**Kick-off: two-needle cylinder bed coverseam machine**

Underwear makers want to sew lace and elastic tape onto finished leg openings and waistbands in one pass. We will build an industrial sewing head for this, 300 a year, at a factory cost below €3,000.

**The work**
- Stitch type 602 (two needle threads, looper thread, cover thread), needles UY 128 size 90, 4.0 mm apart.
- 3,000 stitches a minute, two shifts a day, with no oiling by hand and no oil on white goods.
- Stitch length settable from 2 to 2.5 mm. Differential feed from 1:1 to 1.6:1 at every stitch length.
- Closed leg openings of 450 mm round must slip over the bed.
- Presser force settable up to at least 50 N.
- Tape 8 to 22 mm wide goes in at a steady, settable tension, whatever the reel does, and is cut off behind the seam.
- The cloth edge is trimmed ahead of the needles and the scrap sucked away.

**The workplace**
- The head stands in a table cut-out: at most 560 mm long, 300 mm deep and 450 mm high, all fittings included, and 40 kg.
- A motor under the table drives it from below, at the right, by a 10 mm (Z) V-belt.
- A treadle chain lifts the foot. Operators stamp, so allow 200 N in the chain.
- Suction hose of 25 mm bore, air at 3 bar with a switching valve, a fused 12 V supply and a thread stand are there already.
- Safety to ISO 10821. No finger may reach the tape cutter's blade.

**Our means**
We have turning, milling, grinding, sheet metal, welding, hardening, painting and an assembly hall. Regular suppliers cover iron and light-alloy foundries, die casting, forging, plastics moulding, springs, plating, bearings, pneumatics and small motors.

---

**What 3,000 stitches a minute asks**

I rate the head at 3,500 a minute for margin. A customer may still fit a larger motor pulley, so I size the needle drive for 5,500. The needle bar with its clamp, holder and needles comes to about 0.12 kg. On a 31 mm stroke that is 0.12 × 0.0155 × 367² = 250 N at 3,500, and 620 N at 5,500. I take 800 N as the design load, to cover piercing and the link's angle.

The bar could be driven by a second shaft in the arm, with a toothed belt up the column. That adds two pulleys and more bearings, and the timing between needle and looper would hang on the belt. I use one shaft in the bed. An eccentric on it pushes a rod up the column, and the rod rocks a lever in the arm. With equal lever arms the eccentric would need 15.5 mm of throw. Round a 12 mm shaft with 2 mm of metal left, that is a 47 mm disc rubbing at 8.6 m/s. Arms of 182 and 94 mm need only 8 mm of throw (2 × 8 × 182/94 = 31 mm), a 32 mm disc and 5.9 m/s.

The rod then carries 800 × 182/94 = 1.55 kN, or about 1.7 kN with the lever's own inertia. That is 46 MPa in its M8 thread. The lever is aluminium 7075, to keep its inertia down. Its weakest section is the hub, cut by the bore and the set screw's hole: 800 × 182 over about 1,700 mm³ gives 86 MPa, and under 30 MPa in normal running. A notch factor of up to 3 at the tapped hole makes that 260 and 90 MPa, and 7075 endures about 160. So 5,500 isn't proven: the hub must be thickened there before release. Both lever ends are forked, so the pins bear on both sides.

A forged crankshaft would need dies that 300 a year don't repay. The main shaft is therefore a straight 12 mm ground bar, 465 mm long, with separate hardened eccentrics. It can be slid in from the right once the eccentrics and straps are in place. The cost aim settles this, and also the bought rod ends, needle bearings and sintered bushes.

**A frame that a reamer can reach**

The shaft runs in five bushes from the cylinder's nose to the pulley. In a one-piece frame the middle seat would end 168 mm in from the nearest end, behind other seats. So I split the frame into bed, cylinder and arm, dowelled and bolted, and each part's seats are reamed from its own ends. All three are grey iron. Aluminium would weigh some 60% less, but 40 kg doesn't demand it, and iron is cheaper and damps better. Sand casting suits the volume. It asks for draft, cores that can be held, and 2 mm of stock on the joint faces.

The cylinder is 64 mm high up to the cloth plate. A tape round plate, apron and underside measures about 390 mm, so the 450 mm leg opening goes over.

**Catching two loops and feeding stretch cloth**

The looper slides along the cylinder by about 28 mm and passes 0.05 mm behind each needle. It reaches the left needle later, when the bar has risen further. That needle therefore stands 3.4 mm lower, and the holder is turned by 4.6 degrees. A small eccentric rocks the looper bar so that the looper goes back on the other side of the needles. The needle lever also swings the spreader, through a rod.

For the feed, separate lift and travel eccentrics for each dog would give a free choice of ratio. But the feed room is 44.5 mm long, and the knife's eccentric and the two feed bars already take 43.4 mm. Both bars therefore ride in needle bearings on one eccentric of 1.6 mm throw. Each bar's tail pin runs in a slot, and the slot's slope sets the travel. It is compact and cheap, and it costs me ratio at long stitches.

Dogs, looper, needle guards and knives are O1 tool steel, milled, hardened and ground. The upper knife is rocked from the main shaft and shears on a fixed lower one, beside the mouth of the suction tube.

**Foot and treadle**

The sole is hinged, so it climbs cross seams. A round needle holder would clear the hinge by only 2.2 mm at the bottom of the stroke, while the treadle lifts the foot by 5.8 mm. The holder therefore has a flat behind the needles, 8 mm high. It passes 0.7 mm in front of the hinge and leaves 1.9 mm of metal behind the needles' seats. The presser spring has a rate of 3.64 N/mm. It gives 42 N at 11.5 mm of compression and 60 N with the regulator screwed right down, 5 mm further. The lifter lever's stop stands 165 mm from its pivot, just beyond the chain at 150 mm. A stamped 200 N therefore goes almost straight into the stop screw and hardly bends the lever. The stop takes 182 N. Even with no support from the shoulder's seat, that is 182 × 5 mm over 2.65 mm³ = 343 MPa at the inner end of the 3 mm neck, in a 12.9 screw, which yields at 1,080 MPa. Fatigue from daily stamping has yet to be worked out, with the screw's preload.

**Tape without a pull from the reel**

A friction brake would pass every jerk of the reel on to the seam. Instead a 12 V gearmotor turns a 30 mm rubber roller, and a sprung lever in the tape's path switches it on when the tape pulls tight. Sewing uses 3,000 × 2.5 mm a minute, or 125 mm/s. The roller gives 314 mm/s at 200 rpm. Behind the foot, an air cylinder of 25 mm bore closes a scissor blade with 147 N at 3 bar.

The blade runs 3 mm behind the cutter's front face. Behind a mouth 6 mm high, ISO 13857 asks for 10 mm; behind one of 4 mm, 2 mm is enough. So the mouth is 4 mm high, front and rear. The blade's tip comes right up to the left end, which a 3 mm return on the blade guard closes above the mouth. The blade also dips into a slot in the cloth plate, and a milled aluminium cover closes this from below.

**Oil**

Two shifts without an oilcan rule out plain hand-oiled joints. A small pump on the main shaft feeds oil from a sump of about 1.3 l to the two main bushes, both large straps and the arm. Wicks serve the needle link and the knife's fork. Lip seals close the shaft's exits from the bed, and the aluminium pan has a nitrile gasket.

**Putting it together**

1. Press the bushes into the castings and bolt the cylinder to the bed.
2. Lay in cam, guards, feed, looper and knife shaft, then dogs, plates and knives.
3. Build up the arm on the bench and bolt it on.
4. Slide in the main shaft, and only then put the pump's plunger, spring and plug into their bore.
5. Fit pulley, oil pan, guard and tape cutter, then foot lifter and thread tensions, and last the tape unit and suction.

**Check against the brief**

- Size: met, 508 × 272 × 400 mm with tape wire and hose, inside 560 × 300 × 450. Mass: met, 35 kg.
- Speed: rated 3,500. I estimate that the foot follows the dogs to about 4,000 at 42 N; to be tested, as is wear over two shifts a day.
- Needles and 4.0 mm spacing: met. Stitch formation: to be tested.
- Stitch length: met by the layout, 1.6 to 3 mm; to be measured on the first machine.
- Differential: **missed**. The shortest stitch gets the full range. By my estimate the ratio reaches about 1.5 at the middle setting and 1.2 at the longest. The differential's slot must tilt further, until the front dog feeds 2.5 × 1.6 = 4 mm; its lever's travel and the throat plate's opening have to be worked out.
- Leg opening: met, about 390 mm round the bed. Presser force: met, 60 N.
- Tape width: open above 18 mm, otherwise to be tested. The guide collars take 7 to 25 mm, but centred tape of 22 mm reaches 11 mm to the right, and the trimmer's upper knife begins at 9 mm. The knife or the tape's path must move. Steady tension and the cut: to be tested.
- Trimming and suction: to be tested. Oiling and clean goods: to be tested. The needle and looper bars have no seals where they leave the oiled rooms, and must get wipers.
- Chain load: met for a single stamp, with the needles up or down, as the lever reaches its stop either way. Hose, air and 12 V connections: met. Belt: the groove fits, but its run through the guard's exit is to be tested.
- ISO 10821: not yet shown at the tape cutter, otherwise to be tested. The cutter's 4 mm mouth lies more than 2 mm before the blade on every open side, but 4 mm is the limit, and the blade guard has 0.25 mm of play on its screws. The mouth must be drawn lower; whether lace and seams pass through it is to be tested.
- Cost: not costed. The straight shaft, sand castings and bought bearings serve it.

Some weak spots stay open. The dogs still creep while the needles are in the cloth, by an estimated 0.1 mm (main) and 0.5 mm (differential); how far this bends the needles has to be calculated. The trimmer can't be disengaged or set for width. Several parts that need timing hang on one set screw on a round shaft and need flats like the pulley's, and plugs, thread guards and roller axles are cemented. The belt's rear run has only 2 mm at the guard's exit, so the motor must be lined up with care.

For the buyer: the model that follows has neither the differential's further tilt nor the other changes called for above yet. They must be made before the series starts.

design.py (build123d, millimetres) builds the pieces and their assembly, and ends with product, the parts list, where each made piece names the folder of its shop programs. Part 1 of 5:

FILE: design.py
"""Two-needle cylinder bed coverseam machine with edge trimmer, tape metering unit and tape cutter."""
from collections import namedtuple
from functools import cache
from itertools import pairwise
from math import acos, asin, atan2, cos, degrees, radians, sin, sqrt, tan

from build123d import *

X, Y, Z, O = Vector(1, 0, 0), Vector(0, 1, 0), Vector(0, 0, 1), Vector()
ADD, CUT, KEEP = Mode.ADD, Mode.SUBTRACT, Mode.INTERSECT
UPWARD = (Align.CENTER, Align.CENTER, Align.MIN)


def polar(radius, angle):
    return Vector(radius * cos(radians(angle)), radius * sin(radians(angle)))


def heading(v):
    return degrees(atan2(v.Y, v.X))


# Fits and threads
RUN, DOWEL, PLAY = 0.04, 0.02, 0.1  # off a running or cemented shaft (and on a turned bush), under or over a pressed or cemented dowel, beside a moving part
PITCH = {2: 0.4, 3: 0.5, 4: 0.7, 5: 0.8, 6: 1, 8: 1.25, 10: 1.5, 14: 2}
SEAL_GROOVE = (5, 3)  # squeezes an O-ring 5 x 2 by a quarter in a bore of 8
CLEAR = {2: 2.4, 3: 3.4, 4: 4.5, 5: 5.5, 6: 6.6, 8: 9}
SHAFT, BAR, BUSH_12, BUSH_8 = 12, 8, 16, 12  # the two shaft sizes, and the seats of their bushes
STOCK = 2  # on machined faces of castings

# Frame. The needles stand at x = y = 0; Vectors of two numbers lie across the machine (y, z) or along it (x, z).
TABLE, PLATE_T = 135, 3
DECK, SUMP, PAN_Z, JOINT = TABLE - PLATE_T, 30, 10, 163
GASKET_T, GASKET_GAP, PAN_FLOOR, DRAIN, FILLER = 1, 0.8, 11, Vector(270, 0, PAN_Z + STOCK), Vector(196, 8, 336)  # 1.3 l of oil reach the level glass
NOSE_X, BED_X, COLUMN_X, END_X, HEAD_X, GUARD_X = -71, 64, 210, 342, -28, 375
FRONT, PAD, BACK, PARTING = -63, -65, 62, 8
HEAD_Z, HEAD_FLOOR, HEAD_ROOF, HEAD_FRONT, RECESS_Y, TIER_Y = 207, 222, 320, -38, -33, -22
CYLINDER_Z, ROOM_Z, NOSE_FRONT, NECK_FRONT, CYLINDER_BACK = 71, 78, -69, -39, 42
FEED_ROOM, LOOPER_ROOM, PASSAGE_Z, MOUTH_X, MOUTH_Z, NOSE_RECESS, HEAD_RECESS = (-62, -17.5), (-5.5, 58), 114, 48, 109, 7, 8
LEDGE_Y, LEDGE_Z = 28, 112.5  # carries the cast-off plate
COVER_X, TAPE_PLATE_X, NOSE_COVER_T = -48, -60, 10
PAN_SCREWS = [(x, y) for x in (122, 250, 326) for y in (-52, 51)]
FEET = [(x, y) for x in (80, 190, 300) for y in (-55, 54)]
ARM_BOLTS, ARM_DOWELS = [(238, -36), (238, 40), (312, -36), (294, 46)], [(226, 24), (324, -20)]
CYLINDER_BOLTS, CYLINDER_DOWELS = [(16, 88), (19, 123), (-12, 123)], [(33, 92), (-30, 98)]
GUARD_SCREWS = [(-53, 46), (54, 46), (-42, 138)]
NOSE_SCREWS, COVER_SCREWS = [(-20, 120), (28, 86)], [(-18, 215), (44, 215), (30, 327)]
BED_PLATE_SCREWS = [(84, -52), (190, -52), (190, 46), (72, 40)]
CYLINDER_PLATE_SCREWS, THROAT_SCREWS = [(-66.5, -38), (-66.5, 37), (0, 38)], [(-66.5, -12), (-66.5, 20), (-13, 27)]
APRON_SCREWS, KNIFE_SCREWS, GUIDE_POST = [(-66.5, -63), (-10, -63)], [(-12, -32), (-12, -41)], (57, -33)
FRONT_SCREWS, FRONT_HOLES, BRACKET_SCREW = [(99, 120), (175, 120)], [(79, 100), (121, 100), (162, 100)], (80, 115)
BED_PLUG, LOW_PLUG, ARM_PLUG, WALL_SCREWS = (160, 60), (195, 42), (120, 230), [(260, 119), (299, 78), (262, 56)]
LEVEL_GLASS, FLOW_GLASS, RATING_PLATE = (280, 71), (143, 281), (307, 134)
COLUMN_EYELET, HEAD_EYELET, HEAD_SCREW, HEAD_SLOT, TAKE_UP = (244, 151), (2, 268), (33, 236), (31, 262), (96, 282)
TIER_SCREWS, THREAD_GUIDE, COLUMN_PLUG, SEAT_Y, PLUG_SLOT = [(62, 229), (86, 229)], (9, 240), (253, 256), -47, 1.2
POST_PIN, POST_PIN_SEAT = Vector(0, 5.3), 1.6  # a pin in the take-up post's back keeps it from turning
SLIDE_X, SLIDE_Y, SLIDE_T, SLIDE_TRAVEL, SLIDE_PAD = (8.5, 84), (-19, 36.5), 1.2, 46, Vector(72, 8)  # opens the looper's room for threading
LIP_X, APRON_SEAM, THROAT_X, THROAT_Y, KNIFE_LEFT, SEAM = -101, -50, SLIDE_X[0], (-26, 33), -19, 0.3
FIXTURE = [Vector(72, TIER_Y, 222), Vector(186, -43.5, 316)]  # plugged holes by which the arm is bolted down to be milled
FIXTURE_BACK = [Vector(spot.X, BACK, spot.Z) for spot in FIXTURE]

MAIN, THROW, ECCENTRIC_D = Vector(8, 102), 8, 32
PULLEY_X, PULLEY_SCREW, SHAFT_END, MAIN_BUSHES, SEAL_SEAT, FLAT, FLAT_L = END_X + 1, 42, 392, (260, 306.5), 7.5, 0.4, 8
Strap = namedtuple("Strap", "t neck thread oil")
NEEDLE_STRAP, LOOPER_STRAP = Strap(12, 38, 8, -90), Strap(10, 29, 6, 90)
STRAP_MID, ECCENTRIC_SCREW, ROD_D, ROD_L, ROD_THREAD, ROD_SHORT = 6.5, 16.5, 9, 145, 21, 22
RodEnd = namedtuple("RodEnd", "d width ball eye ring length neck foot thread")  # ISO 12240-4 K
SMALL_END, LARGE_END = RodEnd(6, 9, 12.7, 18, 6.75, 30, 10, 11, 12), RodEnd(8, 12, 15.88, 22, 9, 36, 12.5, 14, 16)
BALL_W, ROD_END_L, LINK_T, LINK_PIN, SHOULDER_L, LONG_SHOULDER = SMALL_END.width, SMALL_END.length, 7.8, 6, 6, 16
PIVOT, LONG_ARM, SHORT_ARM, LUG, LEVER_T, LINK_L = Vector(196, 295), 182, 94, 60, 8, 25
LEVER_W, LEVER_WEB, LINK_ROOM = 20, 10, 9  # lever and rocker are forked, so that their pins bear on both sides
LEVER_FRONT, LEVER_BACK = MAIN.X - LEVER_W / 2, MAIN.X + LEVER_W / 2
LEVER_TILT = -degrees(asin(THROW / SHORT_ARM))
LINK_TOP, ROD_TOP, LUG_END = (PIVOT + polar(r, a + LEVER_TILT) for r, a in ((LONG_ARM, 180), (SHORT_ARM, 0), (LUG, -90)))
CLAMP_PIN = Vector(14.5, LINK_TOP.Y - sqrt(LINK_L**2 - (LINK_TOP.X - 14.5) ** 2))
GAUGE, NEEDLE_L, NEEDLE_EYE, NEEDLE_SHANK = 4, 39, 4.9, 1.6  # needle system UY 128; the eye's top is measured from the point
NEEDLE_TIPS, NEEDLE_D, NEEDLE_TURN = (143.5, 146.9), 0.9, -4.6  # the left needle stands lower and further back, as the looper reaches it later
HOLDER_Z, HOLDER_H, HOLDER_EYE_Y, BAR_TOP = 177, 12, -4.8, 383
HOLDER_FLAT, HOLDER_FLAT_H = 2.8, 8  # behind the needles; passes in front of the foot's hinge

# Oil: a plunger pump on the main shaft fills a rail, which feeds two bushes, both straps and a pipe to the arm; a wick draws oil into the cylinder
PUMP_X, PUMP_W, PUMP_ANGLE, PUMP_FACE, PUMP_THROW, PUMP_GROOVE, PLUNGER_D, PLUNGER_L = 252, 12, -45, 27, 0.2, 11.5, 4, 10
PUMP_FOOT, PIPE_L, RAIL, RAIL_X, RISER_Y, RISER_Z, OIL_WAY = 26, 46, Vector(44, MAIN.Y), 219, 76, 322, Vector(-31.5, 82)
OIL_FEEDS, PLUNGER_R = [x + 10 for x in MAIN_BUSHES], PUMP_GROOVE / 2 + PUMP_THROW

# Looper
ROCKER, ROCKER_IN, ROCKER_OUT, ROCKER_BEND, LOOPER_LINK_L = Vector(205, 43), 23, 43, 100, 45
ROCKER_TILT = degrees(asin(THROW / ROCKER_IN))
ROCKER_BALL, ROCKER_PIN = ROCKER + polar(ROCKER_IN, ROCKER_TILT), ROCKER + polar(ROCKER_OUT, ROCKER_BEND + ROCKER_TILT)
LOOPER_BAR = Vector(LEVER_FRONT - PLAY - LINK_T - BALL_W / 2, 92)
LOOPER_BALL = Vector(ROCKER_PIN.X - sqrt(LOOPER_LINK_L**2 - (LOOPER_BAR.Y - ROCKER_PIN.Y) ** 2), LOOPER_BAR.Y)
LOOPER_X, LOOPER_Y, LOOPER_TIP, LOOPER_T, LOOPER_Z, LOOPER_SCREWS = 11, -0.16, -22, 1.2, 127, (110.5, 116.5)  # its point passes 0.05 behind each needle
LOOPER_EYES, LOOPER_BEVEL, LOOPER_GROOVE = [Vector(x, LOOPER_Z + 1.1) for x in (9, LOOPER_TIP + 3.5)], 15, 0.3
BOSS_X, AVOID, AVOID_D, AVOID_GROOVE, FORK_T, AVOID_FORK_X = 97, 1.2, 18, 21, 8, 100
AVOID_ANGLE, LOOPER_BUSH_L = heading(MAIN - LOOPER_BAR), 44
GUARD_TOP, GUARD_T, GUARD_FOOT, GUARD_GAPS, GUARD_LEAD, GUARD_BEVEL, NEEDLE_GUARD_SCREWS = 123.5, 1.3, 2.5, {-1: 0.1, 1: 0.03}, 0.8, 45, [(-14, 17.5), (-8, 17.5)]
CAM_X, CAM_T, CAM_SCREW, CAM_ANGLE, CAST_OFF_EYE, THREAD_TUBE, THREAD_TUBE_L = 50, 1.5, 4.5, 140, Vector(46.5, 7, 115.1), Vector(55.5, 6.5, 115), 47
CAST_OFF_SCREWS = [(45.2, 31.2), (52, 31.2)]

# Trimmer
KNIFE_AXIS, KNIFE_THROW, KNIFE_D, KNIFE_X, KNIFE_T, KNIFE_HUB = Vector(-49, 120), 4.5, 25, 9, 3, 7
FEED_ANGLE = heading(MAIN - KNIFE_AXIS) + 90  # of the knife's and the feed's eccentrics: the dogs sink as the needles enter
KNIFE_CENTRE = MAIN + polar(KNIFE_THROW, FEED_ANGLE)
KNIFE_EDGE, KNIFE_BEVEL = ((-28, 135.6), (-39, 138)), 60
HOLDER_T, HOLDER_SCREWS, HOLDER_SET = 8, (11.5, 18), 115

# Feed: both bars ride on one eccentric, in needle bearings; each tail pin runs in the slot of a regulator, whose slope sets the travel
FEED_AXIS, FEED_D, FEED_CUP, FEED_THROW, FEED_T, TAIL_PIN, DRIVE_PIN_R = Vector(-46, 99), 20, 26, 1.6, 6, 4, 8.8
Feed = namedtuple("Feed", "x width tail dog_y")
DIFF = Feed(FEED_ROOM[1] - PLAY - 12, 12, 0, -12.5)
MAIN_FEED = Feed(DIFF.x - 2 * PLAY - 16, 16, 16 - FEED_T, 11)
FEED_X, FEED_CENTRE = MAIN_FEED.x - PLAY, MAIN + polar(FEED_THROW, FEED_ANGLE)
KNIFE_FORK_X = FEED_X - PLAY - FORK_T
DOG_SEAT, DOG_SHANK, DOG_RISE, DOG_L, DOG_W, TOOTH_PITCH, TOOTH_DEPTH = 124.5, 5, 1.2, 13, 10, 1.6, 0.6
STITCH_SLOPE, STITCH_RANGE, DIFF_SLOPE, STOP_R, REGULATOR_SLOT, DRIVER_SLOT = -19, 19, -6, 9, 4.5, 2
KNOB, SHORT_BUSH, NUT_W, DIFF_LEVER_TILT, NUT_RANGE = Vector(93, 50), 12, 12, 27, 17
NUT_Y, STITCH_STOP = FEED_AXIS.X + (FEED_AXIS.Y - KNOB.Y) * tan(radians(DIFF_LEVER_TILT)), FEED_AXIS + polar(STOP_R, STITCH_SLOPE - 90)
KNOB_COLLAR_Y, DIFF_LEVER_X = PAD + SHORT_BUSH + PLAY, BED_X + SHORT_BUSH + PLAY
LARGE_COLLAR_W, WASHER_GAP = 5.8, 1.4  # the disc spring is 1.6 high when free
NUT_SIDE = KNOB.X - DIFF_LEVER_X - LEVER_T - PLAY

# Spreader and foot
SPREADER, SPREADER_ARM, SPREADER_Z, SPREADER_T, SPREADER_STEM, SPREADER_SET = Vector(17, 32), 21, 143.6, 1.2, -100, 262
SPREADER_ANGLE = -90 - degrees(asin((PIVOT.X - LUG_END.X) / SPREADER_ARM))
BUSH_Z, BUSH_L = HEAD_Z - 0.5, 16
SPREADER_ARM_Z = BUSH_Z + BUSH_L + PLAY
SPREADER_BALL = SPREADER + polar(SPREADER_ARM, SPREADER_ANGLE) + Z * (SPREADER_ARM_Z + LEVER_T + BALL_W / 2)
LUG_BALL = Vector(LUG_END.X, MAIN.X + (LEVER_WEB + BALL_W) / 2, LUG_END.Y)
PRESSER_Y, SOLE, FOOT_W, FOOT_TOP, FOOT_SOCKET = 32, TABLE + DOG_RISE, 14, 170, 12
SOLE_T, HINGE, HINGE_W, HINGE_ROOM, SOLE_TILT = 2.5, Vector(7, 5.8), 6, 12.5, (-8.2, 3.6)
GUIDE_Z, GUIDE_H, LIFTER, LIFTER_L, LIFTER_Y, LIFTER_T = 243, 14, 40, 150, BACK + 1, 5.8
LIFTER_SWING, TOE_GAP, KEEPER_R, RETURN_X, RETURN_Z, RETURN_L = 9, 1.7, 165, 60, 12, 50  # the toe hangs clear of the bar's pin even when the dogs are down
LIFTER_PIVOT = Vector(LIFTER, GUIDE_Z)
KEEPER, RETURN_POST = LIFTER_PIVOT + X * KEEPER_R, LIFTER_PIVOT + Vector(RETURN_X, RETURN_Z + RETURN_L + 2.5)
REGULATOR_Z, REGULATOR_SEAT, REGULATOR_TRAVEL, PRESSER_TOP = 314, 334, 5, 332
EYELET_GUARD, FINGER_GUARD, FINGER_GUARD_LEG = (-8, -13), Vector(-38, 52), Vector(-24, 20)
TAPE_GUIDE, TAPE_COLLAR_W, TOP_GUIDE, TOP_GUIDE_FOOT = Vector(-27, 152), 6, Vector(-44.3, 346), Vector(-16, -30, 323)
GUIDE_SCREW = Vector(TOP_GUIDE_FOOT.Y, TOP_GUIDE_FOOT.Z + 5)  # holds the top guide in its socket, from under the head cover
SPREADER_GUIDE, SPREADER_EYE, COVER_ARM, COVER_ARM_Z, COVER_ARM_ANGLE = Vector(-16, -12.5, 147.5), 24, 28, 188, -70

# Thread tensions, along a slanted support
TENSION, TENSION_SLANT, TENSION_PITCH, SUPPORT_Y, SUPPORT_T, SUPPORT_SCREWS = Vector(171, 340), -58, 35, -63, 5, (87.5, 141, 163)
GUIDE_T, DISC_Z, DISC_T, SHIELD_H, NUT_Z, NUT_SEAT = 1.5, 3.5, 1.5, 7, 17, 5
SHIELD_Z, SLIT_W, SLIT_L, POST_L, GUIDE_LIP, GUIDE_EYES = DISC_Z + 2 * DISC_T, 0.8, 22, 30, 206, (-9.5, -3.5, 2.5)
RELEASE_AT, RELEASE_Y, RELEASE_T, RELEASE, RELEASE_PIN_R, RELEASE_GAP = 120, -55, 5, 1.5, 8.5, 0.3  # the lifter pushes a rod, whose pins part the discs
RELEASE_ROD, RELEASE_SEAT, RELEASE_SPIGOT = TENSION + polar(RELEASE_AT, TENSION_SLANT), 9, 6

# Tape unit
TAPE_W, TAPE_X, TYRE_X, TYRE_W, HUB_SCREW = 14, -7, -8, 28, 45
PULLER, PULLER_D, HOUSING_X, HOUSING_STEP, HOUSING_BACK, MOTOR_X, MOTOR_D = Vector(-65, 336), 30, -21, -45, -43, -37, 16
NIP_ROD, UPPER_ROLLER, LOWER_ROLLER, ROLLER_D, ROLLER_L = PULLER + polar(20.5, 132), Vector(-80, 312), Vector(-67, 224), 15, 76
UPPER_ROLLER_X, LOWER_ROLLER_X, RING_T = -9.6, -34, 3
NIP_D, NIP_L, NIP_ANGLE, NIP_X, NIP_TAIL, NIP_SPRING_Y, NIP_LEDGE, NIP_SEAT = 12, 33, -82, HOUSING_X + LEVER_T + 3 * PLAY, 32, -54, 303, 7
NIP_ROLLER, NIP_SWING = PULLER + polar((PULLER_D + NIP_D) / 2 - 0.05, NIP_ANGLE), degrees(asin((UPPER_ROLLER.Y - 4 - NIP_LEDGE) / NIP_TAIL))
WIRE_STUD, TAPE_WIRE, WIRE_X, WIRE_LEAN = Vector(12, 322), Vector(-72, 395), -66, 98
PLATE_SCREWS, HOUSING_SCREWS = [(60, 325), (42, 199)], [(-49, 310), (-49, 296)]
SENSOR, SENSOR_X, SENSOR_SWING, SENSOR_END, SENSOR_KNEE = Vector(4, 299), -56.5, 4, Vector(0, 256), Vector(-20, 224)
SENSOR_STOP, SENSOR_SHOULDER, TRIP = Vector(4, 282), 12.5, Vector(14.5, 273)
SENSOR_SPRING, SENSOR_SPRING_L, SENSOR_SPRING_D, SENSOR_POCKET, STEP_FRONT = Vector(SENSOR_X + LEVER_T / 2, -52, 322), 33, 4.2, 4.5, -78
SWITCH, TERMINALS, CLIP = TRIP + Vector(9.9, 2.5), Vector(-35.5, 70, 262), Vector(55.5, 305)

# Tape cutter and suction
CUTTER, CUTTER_X, CUTTER_FRONT, CUTTER_W, NOTCH_X, CUTTER_ROD, CUTTER_STROKE = Vector(75, 164), (54, 136), 47, 52, 78, Vector(59, 145), 10
AIR_X, AIR_D, VALVE_X, CARRIER_X, CARRIER_FRONT = 84, 36, 93, 44, 53
CUTTER_SCREWS, JAW_SCREWS, BLADE_GUARD_SCREWS = [(x, 51) for x in (92, 110, 128)], [(84, 144), (100, 144)], [(-8, 160), (10, 160)]
AIR_SCREWS = [Vector(0, side * 13) for side in (-1, 1)]
BLADE_PIVOT, BLADE_PIN, BLADE_T, BLADE_EDGE = Vector(29, 141), Vector(CARRIER_X + HOLDER_T / 2, 166), 5.3, ((12, -6), (43, 4))
JAW_X, JAW_GAP = -15, 4  # keeps fingers out: the blade must run at least 2 behind a slot of 4
JAW_EDGE = ((18, TABLE), (JAW_X, TABLE))
SLOT_COVER_T, SLOT_SCREWS = 8, [(-8, 58), (28, 58)]
SUCTION_X, MOUTH, SUCTION_SLOPE, TUBE_D, TUBE_L, HOSE_D, CUFF_L = 28, Vector(-28, 128), 14, 24, 62, 29, 24
BRACKET_X, BRACKET_EYE = SUCTION_X + TUBE_D / 2 + 2 * PLATE_T, Vector(-9, 12)  # the looper thread runs through its eye

# Outside threads of turned pieces: diameter, from the tip to the end along z
LOOPER_BAR_L = LOOPER_BALL.X - ROD_END_L - LOOPER_X + 5
MALE_THREADS = {
    "Needle holder": [(4, HOLDER_H + 7.5, HOLDER_H + 1.5)], "Looper bar": [(6, LOOPER_BAR_L + 10, LOOPER_BAR_L + 2)], "Diff knob": [(8, 77.5, 22.5)],
    "Foot regulator": [(14, 0, 21)], "Tension post": [(4, -SUPPORT_T, 0), (5, DISC_Z + POST_L, NUT_Z)], "Guide post": [(5, -8 - PLATE_T, -PLATE_T)],
    "Wire stud": [(4, -7.5, -1.5)], "Sensor knob": [(5, -9.6, -1.6)], "Needle rod": [(8, ROD_L, ROD_L - ROD_THREAD), (8, 0, ROD_THREAD)],
}

# Materials and finishes
GREY, BLACK, STEEL, BRIGHT, BRONZE, ALU = "#9a9c9e paint", "blackened steel", "steel", "chrome", "bronze", "aluminium"
MADE = {
    ("cast iron", GREY): "Bed, Cylinder, Arm",
    ("aluminium A356", GREY): "Oil pan, Belt guard",
    ("aluminium 6061-T6", GREY): "Nose cover, Head cover, Cutter body, Small plug, Column plug",
    ("aluminium 6061-T6", ALU): "Pulley, Motor housing, Puller hub, Guide roller, Nip roller, Nip lever, Tension nut, Spring shield, Hose cuff",
    ("aluminium 6061-T6", "black paint"): "Bed plug, Large plug, Sensor lever, Tape finger, Sensor knob, Blade carrier, Rating plate, Slot cover",
    ("aluminium 7075-T6", ALU): "Needle lever, Bar clamp, Rocker, Main feed bar, Diff feed bar, Presser guide",
    ("phosphor bronze", BRONZE): "Strap, Needle strap, Needle link, Looper link, Avoid ring, Knife fork, Diff nut, Main bush, Looper bush, Knob bush, Pump body",
    ("brass C260", "brass"): "Oil rail, Oil pipe, Oil riser",
    ("hardened shaft steel", STEEL): "Main shaft, Eccentric, Avoid eccentric, Main eccentric, Knife eccentric, Lever pin, Rocker shaft, Needle bar, Presser bar, "
                                     "Spreader shaft, Knife shaft, Release rod, Nip rod, Nip axle, Roller axle",
    ("alloy steel 42CrMo4", STEEL): "Looper bar, Stitch regulator, Diff shaft, Needle rod",
    ("alloy steel 42CrMo4", BLACK): "Tension post, Tension guide, Take-up post, Finger guard",
    ("steel C45", BLACK): "Avoid fork, Looper holder, Diff lever, Blade holder, Spreader arm, Cover take-up, Presser foot, Foot shank, Puller shaft, Cutter rod, Blade guard",
    ("free-cutting steel 11SMnPb30", BLACK): "Collar, Large collar, Tape collar, Diff knob, Guide post, Wire stud, Spring pin",
    ("stainless steel 303", BRIGHT): "Needle holder, Foot regulator, Tension disc, Inner disc, End ring",
    ("stainless steel 420", STEEL): "Eyelet guard, Top guide, Spreader guide, Take-up cam, Cast-off plate, Tape wire, Sensor arm",
    ("tool steel O1", STEEL): "Throat plate, Main dog, Diff dog, Looper, Front guard, Rear guard, Spreader, Upper knife, Lower knife, Cutter blade, Cutter jaw",
    ("stainless steel 304", STEEL): "Bed plate, Cylinder plate, Slide plate, Apron, Bar eyelet, Thread eyelet, Thread guide, Thread tube, Suction tube",
    ("mild steel S235", GREY): "Front cover, Tape plate",
    ("mild steel S235", BLACK): "Tier guard, Lifter lever, Tension support, Release bar, Suction bracket",
    ("spring steel", STEEL): "Presser spring, Lifter spring, Tension spring, Release spring, Sensor spring, Nip spring, Pump spring",
    ("rubber NBR", "black rubber"): "Pan gasket",
}
Hole = namedtuple("Hole", "kind d depth way mouth")

# Features
def holes(kind, d, depth, way, *mouths):
    """kind: drill, tap, ream, bore (flat floor), seat (bored to size, flat floor), sink (90 degrees) or set (tapped for the set screw of a hub)."""
    return [Hole(kind, d, depth, Vector(way), Vector(mouth)) for mouth in mouths]


def set_hole(z, angle, wall, bore=BAR, centre=O, d=4, flat=0):
    """For a set screw as long as it is thick, through a wall to the shaft in a bore along z, or to a flat on it."""
    return holes("set", d, wall + flat + d / 4, polar(-1, angle), centre + polar(bore / 2 + wall, angle) + Z * z)


def sunk(t, way, *mouths):
    """Countersunk for M3, through a plate."""
    return holes("drill", CLEAR[3], t, way, *mouths) + holes("sink", 6.8, 3.4, way, *mouths)

def drilled(blank, *groups, **notes):
    """The finished piece; it keeps its blank and its list of holes for the programs."""
    listed = [hole for group in groups for hole in group]
    with BuildPart() as piece:
        add(blank.part)
        for hole in listed:
            with Locations(Plane(hole.mouth, z_dir=hole.way)):
                if hole.kind == "sink":
                    Cone(hole.d / 2, 0, hole.depth, align=UPWARD, mode=CUT)
                else:
                    Cylinder(hole.d / 2, hole.depth, align=UPWARD, mode=CUT)
    part = piece.part
    vars(part).update(blank=blank.part, holes=listed, **notes)
    return part


def on_x(x, *spots):
    return [Vector(x, *tuple(spot)[:2]) for spot in spots]


def on_y(y, *spots):
    return [Vector(u, y, v) for u, v, *_ in spots]


def on_z(z, *spots):
    return [Vector(u, v, z) for u, v, *_ in spots]


def shape(*corners):
    """A face from its corners (u, v) or (u, v, radius)."""
    with BuildSketch(mode=Mode.PRIVATE) as sketch:
        Polygon(*[corner[:2] for corner in corners], align=None)
        for u, v, radius in (corner for corner in corners if len(corner) == 3):
            fillet(sketch.vertices().sort_by_distance((u, v))[0], radius)
    return sketch.sketch


def box(u0, u1, v0, v1, radius=0):
    return shape(*[(u, v, radius) if radius else (u, v) for u, v in ((u0, v0), (u1, v0), (u1, v1), (u0, v1))])


def web(*eyes):
    """A face of round eyes (centre, radius), each joined to the next by tangents."""
    with BuildSketch(mode=Mode.PRIVATE) as sketch:
        for centre, radius in eyes:
            with Locations(Vector(centre)):
                Circle(radius)
        for (a, ra), (b, rb) in pairwise((Vector(centre), radius) for centre, radius in eyes):
            way, spread = heading(b - a), degrees(acos((ra - rb) / (b - a).length))
            Polygon(a + polar(ra, way - spread), b + polar(rb, way - spread), b + polar(rb, way + spread), a + polar(ra, way + spread), align=None)
    return sketch.sketch


def prism(face, axis, start, end, mode=ADD, taper=0):
    """Extrudes a face drawn in (y, z), (x, z) or (x, y) along X, Y or Z."""
    plane = Plane.YZ.offset(start) if axis is X else Plane.XZ.offset(-start) if axis is Y else Plane.XY.offset(start)
    return extrude(plane * face, abs(end - start), dir=axis if end > start else -axis, taper=taper, mode=mode)


def turn(*steps, start=0, edge=0.4):
    """Revolves steps (diameter, length) or cones (diameter, length, end diameter) up from start; both ends are chamfered."""
    corners, z = [], start
    for d, length, *cone in steps:
        corners += [(d / 2, z), ((cone[0] if cone else d) / 2, z + length)]
        z += length
    (r0, _), *middle, (r1, _) = dict.fromkeys(corners)
    ends = [(r0 - edge, start), (r0, start + edge), *middle, (r1, z - edge), (r1 - edge, z)] if edge else dict.fromkeys(corners)
    revolve(Plane.XZ * shape((0, start), *ends, (0, z)), Axis.Z)


def relief(d):
    """The groove in which a thread runs out before a shoulder."""
    return round(d - 1.4 * PITCH[d], 1), max(2 * PITCH[d], 1.5)


def fold(flat, t, angle, radius):
    """Sheet from its flat blank: it lies flat where x < 0 and bends up from x = 0."""
    k = 0.38 if radius <= t else 0.43
    allowance, hinge = radians(angle) * (radius + k * t), Axis((0, 0, t + radius), -Y)
    base = extrude(flat.faces()[0].split(Plane.YZ, Keep.BOTTOM), t, dir=Z)
    revolve(base.faces().group_by(Axis.X)[-1], hinge, angle)
    for flange in (flat & box(allowance, 200, -200, 200)).faces():
        add(Solid.extrude(flange, Z * t).translate(-X * allowance).rotate(hinge, angle))
    return dict(flat=flat, t=t, bend=dict(angle=angle, radius=radius, k=k, x=allowance / 2))


def bevel(start, end, t, angle, before=3, past=0):
    """Grinds the edge from start to end of a flat blade; the metal lies to its left, and the bevel runs out before its start and past its end."""
    way = (Vector(end) - Vector(start)).normalized()
    wedge = Plane(Vector(start) - way * before, Z.cross(way), way) * shape((0, 0), (t / tan(radians(angle)), t), (0, t))
    extrude(wedge, (Vector(end) - Vector(start)).length + before + past, dir=way, mode=CUT)


def rounded(face, radius, *spots):
    """A face with the corners nearest to these spots filleted."""
    with BuildSketch(mode=Mode.PRIVATE) as sketch:
        add(face)
        fillet([sketch.vertices().sort_by_distance(spot)[0] for spot in spots], radius)
    return sketch.sketch


def bent_wire(d, radius, *route, wall=0, eyes=()):
    with BuildPart() as wire:
        with BuildLine() as line:
            FilletPolyline(*route, radius=radius)
        with BuildSketch(Plane(route[0], z_dir=Vector(route[1]) - Vector(route[0]))):
            Circle(d / 2)
            if wall:
                Circle(d / 2 - wall, mode=CUT)
        sweep(path=line.wire())
    return drilled(wire, eyes, d=d, wall=wall, radius=radius, route=[Vector(point) for point in route])


def sleeve(outer, bore, length, edge=0):
    with BuildPart() as tube:
        turn((outer, length), edge=edge)
        Cylinder(bore / 2, length, align=UPWARD, mode=CUT)
        if edge:
            chamfer(tube.edges().filter_by(GeomType.CIRCLE).sort_by(SortBy.RADIUS)[:2], edge)
    return tube.part


def pin(d, length, *groups):
    with BuildPart() as rod:
        turn((d, length))
    return drilled(rod, *groups)


def flat_seats(d, flats):
    """Flats for set screws on a shaft along z, each (middle, angle)."""
    for z, angle in flats:
        with Locations(Rot(0, 0, angle) * Pos((d - RUN) / 2 - FLAT, 0, z)):
            Box(d, d, FLAT_L, align=(Align.MIN, Align.CENTER, Align.CENTER), mode=CUT)


def flatted_shaft(d, length, flats, *groups):
    with BuildPart() as rod:
        turn((d - RUN, length))
        flat_seats(d, flats)
    return drilled(rod, *groups, flats=flats)


def pipe(d, wall, length, *groups):
    with BuildPart() as tube:
        add(sleeve(d, d - 2 * wall, length))
    return drilled(tube, *groups, d=d, wall=wall)


def bush(seat, bore, length, *groups):
    return pin(seat + RUN, length, holes("ream", bore, length, -Z, Z * length), *groups)


def coil(ends="closed", **sizes):
    with BuildPart() as spring:
        add(sleeve(sizes["outer"], sizes["outer"] - 2 * sizes["wire"], sizes["fitted_length"]))
    return drilled(spring, sizes={**sizes, "ends": ends})


# Castings. Bed, cylinder and arm are dowelled and bolted together, so that reamers reach their bearing seats
def bed_casting():
    with BuildPart() as casting:
        base = SUMP - STOCK
        prism(box(BED_X - 4, END_X + 4.5, PAD - 4.5, BACK + 2, 14), Z, base, DECK + STOCK, taper=1)
        prism(box(COLUMN_X - 1, END_X + 2.5, PAD - 1, BACK, 15), Z, DECK + STOCK, JOINT + STOCK, taper=1)
    return casting.part


def bed_core():
    with BuildPart() as core:
        for left, top in ((BED_X + 9, DECK - 8), (COLUMN_X + 8, JOINT - 17)):
            prism(box(left, END_X - 10, FRONT + 7, BACK - 8, 3), Z, 0, top)
            fillet(core.edges().group_by(Axis.Z)[-1], 2.5)
        prism(box(136, 190, -40, 34, 10), Z, DECK - 8, JOINT - 10)  # hand hole under the cloth plate
        prism(box(268, 308, -20, 36, 10), Z, JOINT - 17, JOINT + 20)  # window for the needle rod
        prism(web((LOOPER_BAR, 11), (MAIN, 14)), X, BED_X, BOSS_X - 1, CUT)
        for spot in CYLINDER_BOLTS[1:]:
            prism(web((spot, 6.5), (Vector(spot) + Y * 5, 6.5)), X, BED_X, BED_X + 18, CUT)
        for left, right in ((MAIN_BUSHES[0], MAIN_BUSHES[0] + 20), (MAIN_BUSHES[1] + 0.5, END_X)):  # a bearing on each side of the needles' eccentric
            prism(web((MAIN, 14), ((BACK, MAIN.Y), 14)), X, left, right, CUT)
        for face, wall in ((LEVER_FRONT - 2.5, FRONT), (LEVER_BACK + 2.5, BACK)):
            prism(web((ROCKER, 11)), Y, face, wall, CUT)
        for x, y in PAN_SCREWS:
            prism(web(((x, y), 7), ((x, 1.2 * y), 9)), Z, SUMP - STOCK, SUMP + 24, CUT)
    return core.part


def make_bed():
    with BuildPart() as bed:
        add(bed_casting())
        add(bed_core(), mode=CUT)
        prism(box(BED_X, END_X, PAD, 100), Z, SUMP, JOINT, KEEP)
        prism(box(0, COLUMN_X - 2, -100, 100), Z, DECK, JOINT, CUT)
        pad = shape((72, 0), (207, 0), (207, 66), (181, 66, 5.5), (181, 83.5), (91, 83.5), (91, 66, 5.5), (72, 66))
        prism(box(0, 400, 0, 200) - pad, Y, PAD, FRONT, CUT)
        prism(box(COLUMN_X, END_X, JOINT - 4.5, JOINT - 2.5), Y, FRONT, FRONT + SEAM, CUT)  # the second line round the column's foot
        gx, gz = LEVEL_GLASS
        prism(shape((gx - 13, gz - 12, 4), (gx + 13, gz - 12, 4), (gx + 13, gz + 14, 12.5), (gx - 13, gz + 14, 12.5)), Y, PAD, FRONT + 2, CUT)
    return drilled(
        bed,
        holes("ream", BUSH_12, BOSS_X - BED_X, X, *on_x(BED_X, MAIN)), holes("ream", BUSH_8, BOSS_X - BED_X, X, *on_x(BED_X, LOOPER_BAR)),
        holes("ream", BUSH_12, 10, X, *on_x(BED_X, FEED_AXIS)), holes("ream", 8 + DOWEL, 13, X, *on_x(BED_X, *CYLINDER_DOWELS)),
        holes("tap", 6, 13, X, *on_x(BED_X, *CYLINDER_BOLTS)), holes("seat", 22, SEAL_SEAT, X, *on_x(BED_X, MAIN)), holes("drill", 7, 10, X, *on_x(BED_X, OIL_WAY)),
        holes("drill", 8.1, END_X - MAIN_BUSHES[0], -X, *on_x(END_X, RAIL)), holes("drill", 2.5, 28, -X, *on_x(END_X - SEAL_SEAT, MAIN - Y * 9.6)),  # the second drains the seal
        holes("drill", 5.1, 48, -Y, (OIL_FEEDS[0], BACK + 1, RAIL.Y)), holes("drill", 5, 48, -Y, (OIL_FEEDS[1], BACK + 1, RAIL.Y)), holes("tap", 6, 10, -Y, (OIL_FEEDS[1], BACK + 1, RAIL.Y)),
        holes("ream", BUSH_12, END_X - MAIN_BUSHES[0] + 1, -X, *on_x(END_X, MAIN)), holes("seat", 22, SEAL_SEAT, -X, *on_x(END_X, MAIN)),
        holes("tap", 5, 11, -X, *on_x(END_X, *GUARD_SCREWS)),
        holes("bore", 15, 2, -Y, *on_y(BACK + 2, ROCKER)), holes("ream", BUSH_8, BACK - LEVER_FRONT + BUSH_L + 2, -Y, *on_y(BACK, ROCKER)),
        holes("ream", 8 - DOWEL, 9, -Z, *on_z(JOINT, *ARM_DOWELS)), holes("bore", 10.2, 2.2, -Z, *on_z(DECK, SLIDE_PAD)),
        holes("ream", BUSH_8, 10, Y, *on_y(PAD, KNOB)), holes("seat", BUSH_8, 10, Y, *on_y(PAD, LOW_PLUG)), holes("ream", BUSH_12, 10, Y, *on_y(PAD, BED_PLUG, LEVEL_GLASS)),
        holes("tap", 5, 9, Y, *on_y(FRONT, *FRONT_SCREWS, BRACKET_SCREW, COLUMN_EYELET)), holes("tap", 6, 8, Y, *on_y(FRONT, *WALL_SCREWS)),
        holes("tap", 3, 9, -Z, *on_z(DECK, *BED_PLATE_SCREWS)), holes("drill", CLEAR[8], 13, -Z, *on_z(JOINT, *ARM_BOLTS)),
        holes("bore", 15, 9, Z, *on_z(JOINT - 19, *ARM_BOLTS)), holes("tap", 5, 14, Z, *on_z(SUMP, *PAN_SCREWS)))


def guard_screws(side):
    return [(x, side * y) for x, y in NEEDLE_GUARD_SCREWS]


def cylinder_casting():
    with BuildPart() as casting:
        left, right, top = NOSE_X - STOCK - 1, BED_X + STOCK + 1, DECK + STOCK
        plan = shape((left, NOSE_FRONT), (3, NOSE_FRONT), (3, NECK_FRONT, 3), (right, NECK_FRONT), (right, CYLINDER_BACK), (left, CYLINDER_BACK))
        prism(plan, Z, top, CYLINDER_Z, taper=1)
        bottom = casting.edges().group_by(Axis.Z)[0].filter_by(Axis.X).sort_by(Axis.Y)
        fillet([bottom[0], bottom[-1]], 14)
    return casting.part


def cylinder_core():
    with BuildPart() as core:
        prism(box(FEED_ROOM[0] + STOCK, FEED_ROOM[1] - STOCK, NOSE_FRONT + 8, CYLINDER_BACK - 9, 6), Z, ROOM_Z + STOCK, DECK + 30)
        prism(box(LOOPER_ROOM[0] + STOCK, LOOPER_ROOM[1] - STOCK, -22, LEDGE_Y - STOCK, 6), Z, ROOM_Z + STOCK, DECK + 30)
        fillet(core.edges().group_by(Axis.Z)[0], 3)
    return core.part


@cache
def make_cylinder():
    with BuildPart() as cylinder:
        add(cylinder_casting())
        prism(box(NOSE_X, BED_X, -80, 80), Z, 0, DECK, KEEP)
        prism(box(*FEED_ROOM, NOSE_FRONT + 6, CYLINDER_BACK - 7, 6.5), Z, ROOM_Z, DECK, CUT)
        for back, floor in ((LEDGE_Y, ROOM_Z), (CYLINDER_BACK - 7, LEDGE_Z)):
            prism(box(*LOOPER_ROOM, -24.5, back, 6.5), Z, floor, DECK, CUT)
        prism(box(-40, 20, -23, 22), Z, PASSAGE_Z, DECK, CUT)  # for the dogs and the looper
        prism(box(0, MOUTH_X, -100, 0), Z, MOUTH_Z, DECK, CUT)  # for the knife and the suction tube
    return drilled(
        cylinder,
        holes("ream", BUSH_12, LOOPER_ROOM[0] - NOSE_X, X, *on_x(NOSE_X, MAIN)), holes("drill", 14, 7, -X, *on_x(BED_X, MAIN, LOOPER_BAR)),
        holes("ream", BUSH_8, 75, X, *on_x(NOSE_X, KNIFE_AXIS, FEED_AXIS)), holes("drill", 7, BED_X - FEED_ROOM[1], -X, *on_x(BED_X, OIL_WAY)),
        holes("drill", CLEAR[6], 7, -X, *on_x(BED_X, *CYLINDER_BOLTS)), holes("ream", 8, 10, -X, *on_x(BED_X, *CYLINDER_DOWELS)),
        holes("tap", 4, 10, X, *on_x(NOSE_X, *NOSE_SCREWS)), holes("ream", 3 + DOWEL, 10, X, *on_x(NOSE_X, STITCH_STOP)),
        holes("tap", 3, 7, -Z, *on_z(LEDGE_Z, *CAST_OFF_SCREWS), *on_z(PASSAGE_Z, *guard_screws(-1), *guard_screws(1))),
        holes("drill", 4.1, 21, Y, (THREAD_TUBE.X, NECK_FRONT, THREAD_TUBE.Z)),
        holes("tap", 3, 8, -Z, *on_z(DECK, *CYLINDER_PLATE_SCREWS, *THROAT_SCREWS, *APRON_SCREWS, *KNIFE_SCREWS)),
        holes("tap", 5, 10, -Z, *on_z(DECK, GUIDE_POST)), holes("drill", 9, 14, Y, (-52, NOSE_FRONT - 1, 89)))


def support_spot(along):
    return TENSION + polar(along, TENSION_SLANT)


@cache
def arm_casting():
    with BuildPart() as casting:
        with BuildSketch(mode=Mode.PRIVATE) as side:
            with BuildLine():
                Polyline((-60, 333), (-60, HEAD_Z), (COLUMN_X, HEAD_Z), (COLUMN_X, 130), (346, 130), (321, 325))
                ThreePointArc((321, 325), (130, 338.5), (-60, 333))
            make_face()
            fillet([side.vertices().sort_by_distance(corner)[0] for corner in ((COLUMN_X, HEAD_Z), (321, 325))], 12)
        prism(side.sketch, Y, PARTING, -70, taper=1.5)
        prism(side.sketch, Y, PARTING, BACK, taper=1.5)
        prism(shape((-66.5, 120), (-40, 350), (-90, 350), (-90, 120)), X, -100, 400, CUT)  # the front leans back
        fronts = casting.faces().filter_by(GeomType.PLANE).filter_by(lambda face: abs(face.normal_at().Y) > 0.9)
        fillet([edge for face in fronts for edge in face.edges() if edge.center().X > -55 and edge.center().Z > 140], 8)
        prism(shape((-90, 190), (0, 190), (0, HEAD_Z - 1), (HEAD_FRONT, HEAD_Z + 1, 9), (HEAD_FRONT, 296, 60), (-46, 340), (-90, 340)), X, -100, 60, CUT)
        with BuildPart(mode=Mode.PRIVATE) as scoop:  # under the upper band, over the tier that houses the spreader drive
            prism(shape((-90, 120), (0, 120), (0, HEAD_Z - 1), (TIER_Y, HEAD_Z, 7), (TIER_Y, 246, 3), (RECESS_Y, 251, 5), (RECESS_Y, 320), (-90, 320)), X, 0, 260)
            prism(shape((50, 100), (203, 100), (203, 246, 50), (173, 290, 22), (50, 290)), Y, -10, -70, KEEP, taper=-18)
            fillet([edge for edge in scoop.edges() if abs(edge.center().Y - RECESS_Y) < 0.01 and edge.center().Z > 290], 3)
        add(scoop.part, mode=CUT)
        for spot, top in ((TAKE_UP, SEAT_Y), *zip(map(support_spot, SUPPORT_SCREWS), (RELEASE_Y, SUPPORT_Y, SUPPORT_Y))):
            prism(web((spot, 9)), Y, -30, top - STOCK, taper=3)
        prism(box(HEAD_SCREW[0] - 10, HEAD_SCREW[0] + 10, HEAD_SCREW[1] - 10, HEAD_SCREW[1] + 10, 3), Y, -34, HEAD_FRONT - 3, taper=3)
        for pad in (box(-14, LIFTER + 12, GUIDE_Z - 14, GUIDE_Z + 16, 6), web((KEEPER, 7)), web((RETURN_POST, 7))):
            prism(pad, Y, BACK - 4, LIFTER_Y + STOCK, taper=3)
        ends = box(HEAD_X - STOCK - 1.5, 400, JOINT - STOCK - 1.5, 400)
        with BuildPart(mode=Mode.PRIVATE) as limits:
            prism(ends, Y, PARTING, -80, taper=1)
            prism(ends, Y, PARTING, 80, taper=1)
        add(limits.part, mode=KEEP)
    return casting.part


def arm_core():
    with BuildPart() as core:
        wall = BACK - 8
        prism(box(HEAD_FRONT + 8, wall, HEAD_FLOOR, HEAD_ROOF, 6), X, -80, 40)
        prism(shape((TIER_Y + 7, HEAD_Z + 8, 5), (wall, HEAD_Z + 8, 6), (wall, 327, 6), (RECESS_Y + 7, 327, 6), (RECESS_Y + 7, 258, 4), (TIER_Y + 7, 252, 4)), X, 34, 236)
        with BuildPart(mode=Mode.PRIVATE) as column:
            prism(shape((226, JOINT + 22, 8), (331, JOINT + 22, 8), (314, 316, 8), (226, 325, 8)), Y, -60, wall - 1)
            prism(shape((-50, JOINT), (wall, JOINT), (wall, 330), (-33, 330)), X, 200, 340, KEEP)
            fillet(column.edges().group_by(Axis.Y)[-1] + column.faces().sort_by(Axis.Y)[0].edges(), 4)
        add(column.part)
        prism(box(268, 308, -20, 36, 10), Z, JOINT - 50, JOINT + 24)
        prism(web((PIVOT, 14)), Y, -40, LEVER_FRONT - 2.5, CUT)
        prism(web((PIVOT, 14)), Y, LEVER_BACK + 2.5, BACK, CUT)
        prism(web((LIFTER_PIVOT, 9)), Y, 40, BACK, CUT)
    return core.part

@cache
def make_arm():
    with BuildPart() as arm:
        add(arm_casting())
        add(arm_core(), mode=CUT)
        prism(box(HEAD_X, 400, JOINT, 400), Y, SUPPORT_Y, LIFTER_Y, KEEP)
        prism(web((TAKE_UP, 10)) + web((COLUMN_PLUG, 19)), Y, SEAT_Y, -60, CUT)
        prism(web((support_spot(SUPPORT_SCREWS[0]), 10)), Y, RELEASE_Y, -60, CUT)
        prism(web(((0, GUIDE_Z - 2), 3.05), ((0, GUIDE_Z + 5.5), 3.05)), Y, BACK - 10, LIFTER_Y, CUT)  # keeps the presser bar from turning
        prism(web((Vector(HEAD_SLOT) - Y * 5, 3.5), (Vector(HEAD_SLOT) + Y * 5, 3.5)), Y, HEAD_FRONT - 1, HEAD_FRONT + 10, CUT)
    return drilled(
        arm,
        holes("ream", BUSH_8, 135, -Z, (0, 0, 340)), holes("ream", BUSH_8, 18, Z, *on_z(HEAD_Z - 1, (0, PRESSER_Y), SPREADER)),
        holes("bore", 22, 6, -Z, (0, PRESSER_Y, REGULATOR_SEAT + 6)), holes("tap", 14, 15, -Z, (0, PRESSER_Y, REGULATOR_SEAT)),
        holes("drill", 4.1, 14, -Z, *on_z(340, EYELET_GUARD)), holes("tap", 8, 19, Z, *on_z(JOINT, *ARM_BOLTS)),
        holes("drill", 3.1, 10, Z, *on_z(HEAD_Z - 1, SPREADER_GUIDE)), holes("tap", 10, 13, -Z, FILLER + Z),
        holes("drill", 3.1, 15, -Z, TOP_GUIDE_FOOT + Z * 14), holes("tap", 3, 11.2, X, *on_x(HEAD_X, GUIDE_SCREW)),
        holes("tap", 5, 10, X, *on_x(HEAD_X, *COVER_SCREWS)), holes("tap", 4, 10, -Y, *on_y(LIFTER_Y, KEEPER, RETURN_POST)), holes("ream", 8 + DOWEL, 9, Z, *on_z(JOINT, *ARM_DOWELS)),
        holes("seat", 8, LONG_SHOULDER - SHOULDER_L, -Y, *on_y(LIFTER_Y, LIFTER_PIVOT)), holes("tap", 6, 13, -Y, *on_y(LIFTER_Y + SHOULDER_L - LONG_SHOULDER, LIFTER_PIVOT)),
        holes("ream", BUSH_12, BACK + 26, -Y, *on_y(BACK, PIVOT)), holes("drill", 5.1, 12, -Y, (FLOW_GLASS[0], BACK, RISER_Z)),
        holes("ream", BAR, 16, Y, *on_y(RELEASE_Y, RELEASE_ROD)), holes("ream", BAR, 10, -Y, *on_y(BACK, RELEASE_ROD)),
        holes("ream", BUSH_12, 8, Y, *on_y(RECESS_Y, FLOW_GLASS)), holes("ream", BUSH_12, 10, Y, *on_y(SEAT_Y, COLUMN_PLUG)),
        holes("ream", BUSH_8, 8, Y, *on_y(TIER_Y, ARM_PLUG)),
        holes("tap", 4, 10, Y, *on_y(RELEASE_Y, support_spot(SUPPORT_SCREWS[0]))), holes("tap", 4, 18, Y, *on_y(SUPPORT_Y, *map(support_spot, SUPPORT_SCREWS[1:]))),
        holes("tap", 4, 8, Y, *on_y(TIER_Y, *TIER_SCREWS)), holes("ream", 2 + DOWEL, 7.5, Y, *on_y(SEAT_Y, Vector(TAKE_UP) + POST_PIN)),
        holes("tap", 5, 12, Y, *on_y(SEAT_Y, TAKE_UP), *on_y(HEAD_FRONT - 3, HEAD_SCREW)), holes("tap", 5, 9, Y, *on_y(HEAD_FRONT, HEAD_EYELET, THREAD_GUIDE)),
        holes("tap", 8, 19, Y, *[spot - Y for spot in FIXTURE]), holes("tap", 8, 10, -Y, *FIXTURE_BACK))


def pan_casting():
    with BuildPart() as casting:
        prism(box(BED_X - 3, END_X + 1, PAD - 2, BACK + 4, 14), Z, SUMP - GASKET_GAP + STOCK, PAN_Z, taper=2)
    return casting.part


def pan_core():
    with BuildPart() as core:
        prism(box(92, 288, -42, 41, 12), Z, PAN_Z + PAN_FLOOR, SUMP + 20)
        fillet(core.edges().group_by(Axis.Z)[0], 4)
    return core.part


def make_oil_pan():
    top = SUMP - GASKET_GAP
    with BuildPart() as pan:
        add(pan_casting())
        add(pan_core(), mode=CUT)
        prism(box(0, 400, -100, 100), Z, 0, top, KEEP)
    return drilled(pan, holes("bore", 10, 7, Z, *on_z(PAN_Z, *PAN_SCREWS)), holes("drill", CLEAR[5], top - PAN_Z, Z, *on_z(PAN_Z, *PAN_SCREWS)),
                   holes("tap", 4, 12, Z, *on_z(PAN_Z, *FEET)), holes("bore", 16, STOCK, Z, *on_z(PAN_Z, DRAIN)), holes("tap", 8, PAN_FLOOR, Z, *on_z(PAN_Z, DRAIN)))


def make_pan_gasket():  # squeezed by a fifth under the bed's walls
    with BuildPart() as gasket:
        prism(box(BED_X, END_X, PAD, BACK + 2, 12) - box(92, 288, -42, 41, 12), Z, 0, GASKET_T)
        for spot in PAN_SCREWS:
            prism(web((spot, 3)), Z, 0, GASKET_T, CUT)
    return drilled(gasket)


def guard_casting():
    with BuildPart() as casting:
        face = END_X - STOCK
        prism(shape((FRONT, SUMP + 1), (BACK + 2, SUMP + 1), (BACK + 2, 170, 56), (FRONT, 170, 64)), X, face, GUARD_X, taper=2)
        fillet(casting.edges().group_by(Axis.X)[-1].filter_by(lambda edge: edge.center().Z > 40), 3)
        prism(box(FRONT - 11, FRONT + 4, SUMP + 1.5, SUMP + 19, 2), X, face, GUARD_X + 3, taper=2)
    return casting.part


def guard_core():  # room for the pulley, open below for the belt
    with BuildPart() as core:
        hollow = shape((-39, 12), (46, 12), (46, 59, 4), (BACK - 5, 65, 4), (BACK - 5, 163, 50), (-22, 163, 20), (-45, 120, 20), (-45, 65, 4), (-39, 59, 4))
        prism(hollow, X, END_X - 14, GUARD_X - 6)
        fillet(core.edges().group_by(Axis.X)[-1], 3)
        prism(web((MAIN, 38)), X, GUARD_X - 7, GUARD_X + 12)
    return core.part


def make_belt_guard():
    with BuildPart() as guard:
        add(guard_casting())
        add(guard_core(), mode=CUT)
        prism(box(-100, 100, 0, 200), X, END_X, 400, KEEP)
    return drilled(guard, holes("drill", CLEAR[5], GUARD_X - END_X, -X, *on_x(GUARD_X, *GUARD_SCREWS)), holes("bore", 10, 11, -X, *on_x(GUARD_X, *GUARD_SCREWS)))


# Covers and plates
def make_nose_cover():
    with BuildPart() as cover:
        prism(shape((NOSE_FRONT + 1, CYLINDER_Z, 14), (CYLINDER_BACK - 1, CYLINDER_Z, 14), (CYLINDER_BACK - 1, DECK - 1, 7), (NOSE_FRONT + 1, DECK - 1, 7)), X, -NOSE_COVER_T, 0)
        fillet(cover.edges().group_by(Axis.X)[0], 5)
        prism(web((FEED_AXIS, 14), (MAIN, 10)), X, -NOSE_RECESS, 0, CUT)
    return drilled(cover, holes("drill", 8, 4, X, *on_x(-NOSE_COVER_T, FEED_AXIS)), holes("bore", 8, 4.5, X, *on_x(-NOSE_COVER_T, *NOSE_SCREWS)),
                   holes("drill", CLEAR[4], NOSE_COVER_T, X, *on_x(-NOSE_COVER_T, *NOSE_SCREWS)))


def switch_screws():
    return [SWITCH + Y * side * 4.75 for side in (-1, 1)]


def make_head_cover():
    t = HEAD_X - COVER_X
    with BuildPart() as cover:
        prism(shape((HEAD_FRONT, 203, 10), (14, 203, 10), (28, 188, 10), (70, 188, 10), (70, 335, 10), (HEAD_FRONT, 335, 10)), X, 0, t)
        fillet(cover.edges().group_by(Axis.X)[0], 5)
        prism(box(-26, 50, 226, 314, 8), X, t - HEAD_RECESS, t, CUT)
    return drilled(
        cover, holes("bore", 10, 6, X, *on_x(0, *COVER_SCREWS)), holes("drill", CLEAR[5], t, X, *on_x(0, *COVER_SCREWS)),
        holes("tap", 5, 12.5, X, *on_x(0, SENSOR, *PLATE_SCREWS)), holes("ream", 4 + DOWEL, 6, X, *on_x(0, SENSOR_STOP)),
        holes("tap", 2, 6, X, *on_x(0, *switch_screws())), holes("tap", 4, 8, X, *on_x(0, CLIP)), holes("tap", 2, 6, -Y, TERMINALS - X * COVER_X),
        holes("drill", 4.1, 7, Z, (FINGER_GUARD.X - COVER_X, FINGER_GUARD.Y, 188)))


def make_bed_plate():
    left, (near, far) = BED_X + 0.2, SLIDE_Y
    with BuildPart() as plate:
        prism(shape((left, FRONT, 8), (COLUMN_X - 3, FRONT), (COLUMN_X - 3, 68, 6), (left, 68), (left, near - SEAM), (46, near - SEAM, 2), (46, -42), (left, -42)), Z, 0, PLATE_T)
        flat = plate.faces().sort_by(Axis.Z)[0]
        prism(box(left - 5, SLIDE_X[1] + SLIDE_TRAVEL, near - SEAM, far + SEAM, 4.2), Z, 0, SLIDE_T + PLAY, CUT)  # for the slide plate
    return drilled(plate, sunk(PLATE_T, -Z, *on_z(PLATE_T, *BED_PLATE_SCREWS)), sunk(PLATE_T, Z, *on_z(0, *CUTTER_SCREWS)),
                   holes("drill", CLEAR[5], PLATE_T, Z, GUIDE_POST), flat=flat)


def make_slide_plate():  # a finger nail pushes it to the right, under the bed plate; a felt pad brakes it
    (left, right), (near, far) = SLIDE_X, SLIDE_Y
    with BuildPart() as plate:
        prism(shape((left, near), (right, near, 4.5), (right, far, 4.5), (left, far)) - box(left + 3, left + 6, 0, 18, 1.4), Z, 0, SLIDE_T)
    return drilled(plate)


def make_cylinder_plate():
    """Drawn from below: x runs to the left from the bend of its lip."""
    with BuildPart() as plate:
        left, (near, far) = NOSE_X - SEAM, THROAT_Y
        corners = [(LIP_X - 12, APRON_SEAM, 3), (KNIFE_LEFT - SEAM, APRON_SEAM), (KNIFE_LEFT - SEAM, near - SEAM), (left, near - SEAM), (left, far + SEAM),
                   (THROAT_X - SEAM, far + SEAM), (THROAT_X - SEAM, SLIDE_Y[1] + SEAM), (BED_X - 0.2, SLIDE_Y[1] + SEAM), (BED_X - 0.2, 76, 3), (LIP_X - 12, 76, 6)]
        slot = box(LIP_X - BLADE_PIVOT.X - 8, LIP_X - JAW_X + 1, CUTTER_FRONT - PLATE_T - SEAM, CUTTER_FRONT + BLADE_T + 0.5)  # for the tape cutter
        notes = fold(shape(*[(LIP_X - x, *rest) for x, *rest in reversed(corners)]) - slot, PLATE_T, 35, 3)
    return drilled(plate, sunk(PLATE_T, Z, *[(LIP_X - x, y, 0) for x, y in CYLINDER_PLATE_SCREWS + SLOT_SCREWS]), **notes)


def make_apron():
    """Drawn from below: x runs to the front from its bend, y to the left. A slit parts off the short flap before the trimmer."""
    with BuildPart() as apron:
        back = NOSE_FRONT - APRON_SEAM + SEAM
        notes = fold(shape((back, 0.5), (19, 0.5, 2), (19, 8.5), (-2, 8.5, 0.9), (-2, 10.5, 0.9), (28, 10.5, 2), (28, 104, 16), (back, 104)), PLATE_T, 70, 6)
    return drilled(apron, sunk(PLATE_T, Z, *[(NOSE_FRONT - y, -x, 0) for x, y in APRON_SCREWS]), **notes)


def make_throat_plate():
    with BuildPart() as plate:
        prism(box(NOSE_X, THROAT_X, *THROAT_Y, 1), Z, 0, PLATE_T)  # stands back from the knives
        for feed, ahead, behind in ((MAIN_FEED, 1.8, 2.7), (DIFF, 2, 2.8)):
            prism(box(-DOG_W / 2 - 0.4, DOG_W / 2 + 0.4, feed.dog_y - DOG_L / 2 - ahead, feed.dog_y + DOG_L / 2 + behind, 0.8), Z, 0, PLATE_T, CUT)
        for x in (-GAUGE / 2, GAUGE / 2):  # open to the rear, so that the stitch slides off the tongue between them
            prism(web(((x, 0), 1), ((x, MAIN_FEED.dog_y), 1)), Z, 0, PLATE_T, CUT)
    return drilled(plate, sunk(PLATE_T, -Z, *on_z(PLATE_T, *THROAT_SCREWS)))


def make_front_cover():
    with BuildPart() as cover:
        prism(shape((72, 72), (90.5, 72), (90.5, 84), (181.5, 84), (181.5, 72), (207, 72), (207, TABLE, 1), (203, TABLE), (203, 167, 2), (181, 167, 2), (181, TABLE), (72, TABLE, 2)), Z, 0, 2)
        for spot in (*FRONT_SCREWS, *FRONT_HOLES, BRACKET_SCREW):
            prism(web((spot, CLEAR[5] / 2)), Z, 0, 2, CUT)
    return drilled(cover)


def make_tier_guard():
    with BuildPart() as guard:
        prism(shape((56, 211, 2), (82, 211, 3), (103, 231, 5), (78, 243, 3), (56, 243, 2)), Z, 0, 2)
        for spot in TIER_SCREWS:
            prism(web((spot, CLEAR[4] / 2)), Z, 0, 2, CUT)
    return drilled(guard)


def make_rating_plate():
    with BuildPart() as plate:
        prism(box(-29, 29, -7, 7, 2), Z, 0, 1)
    return drilled(plate)
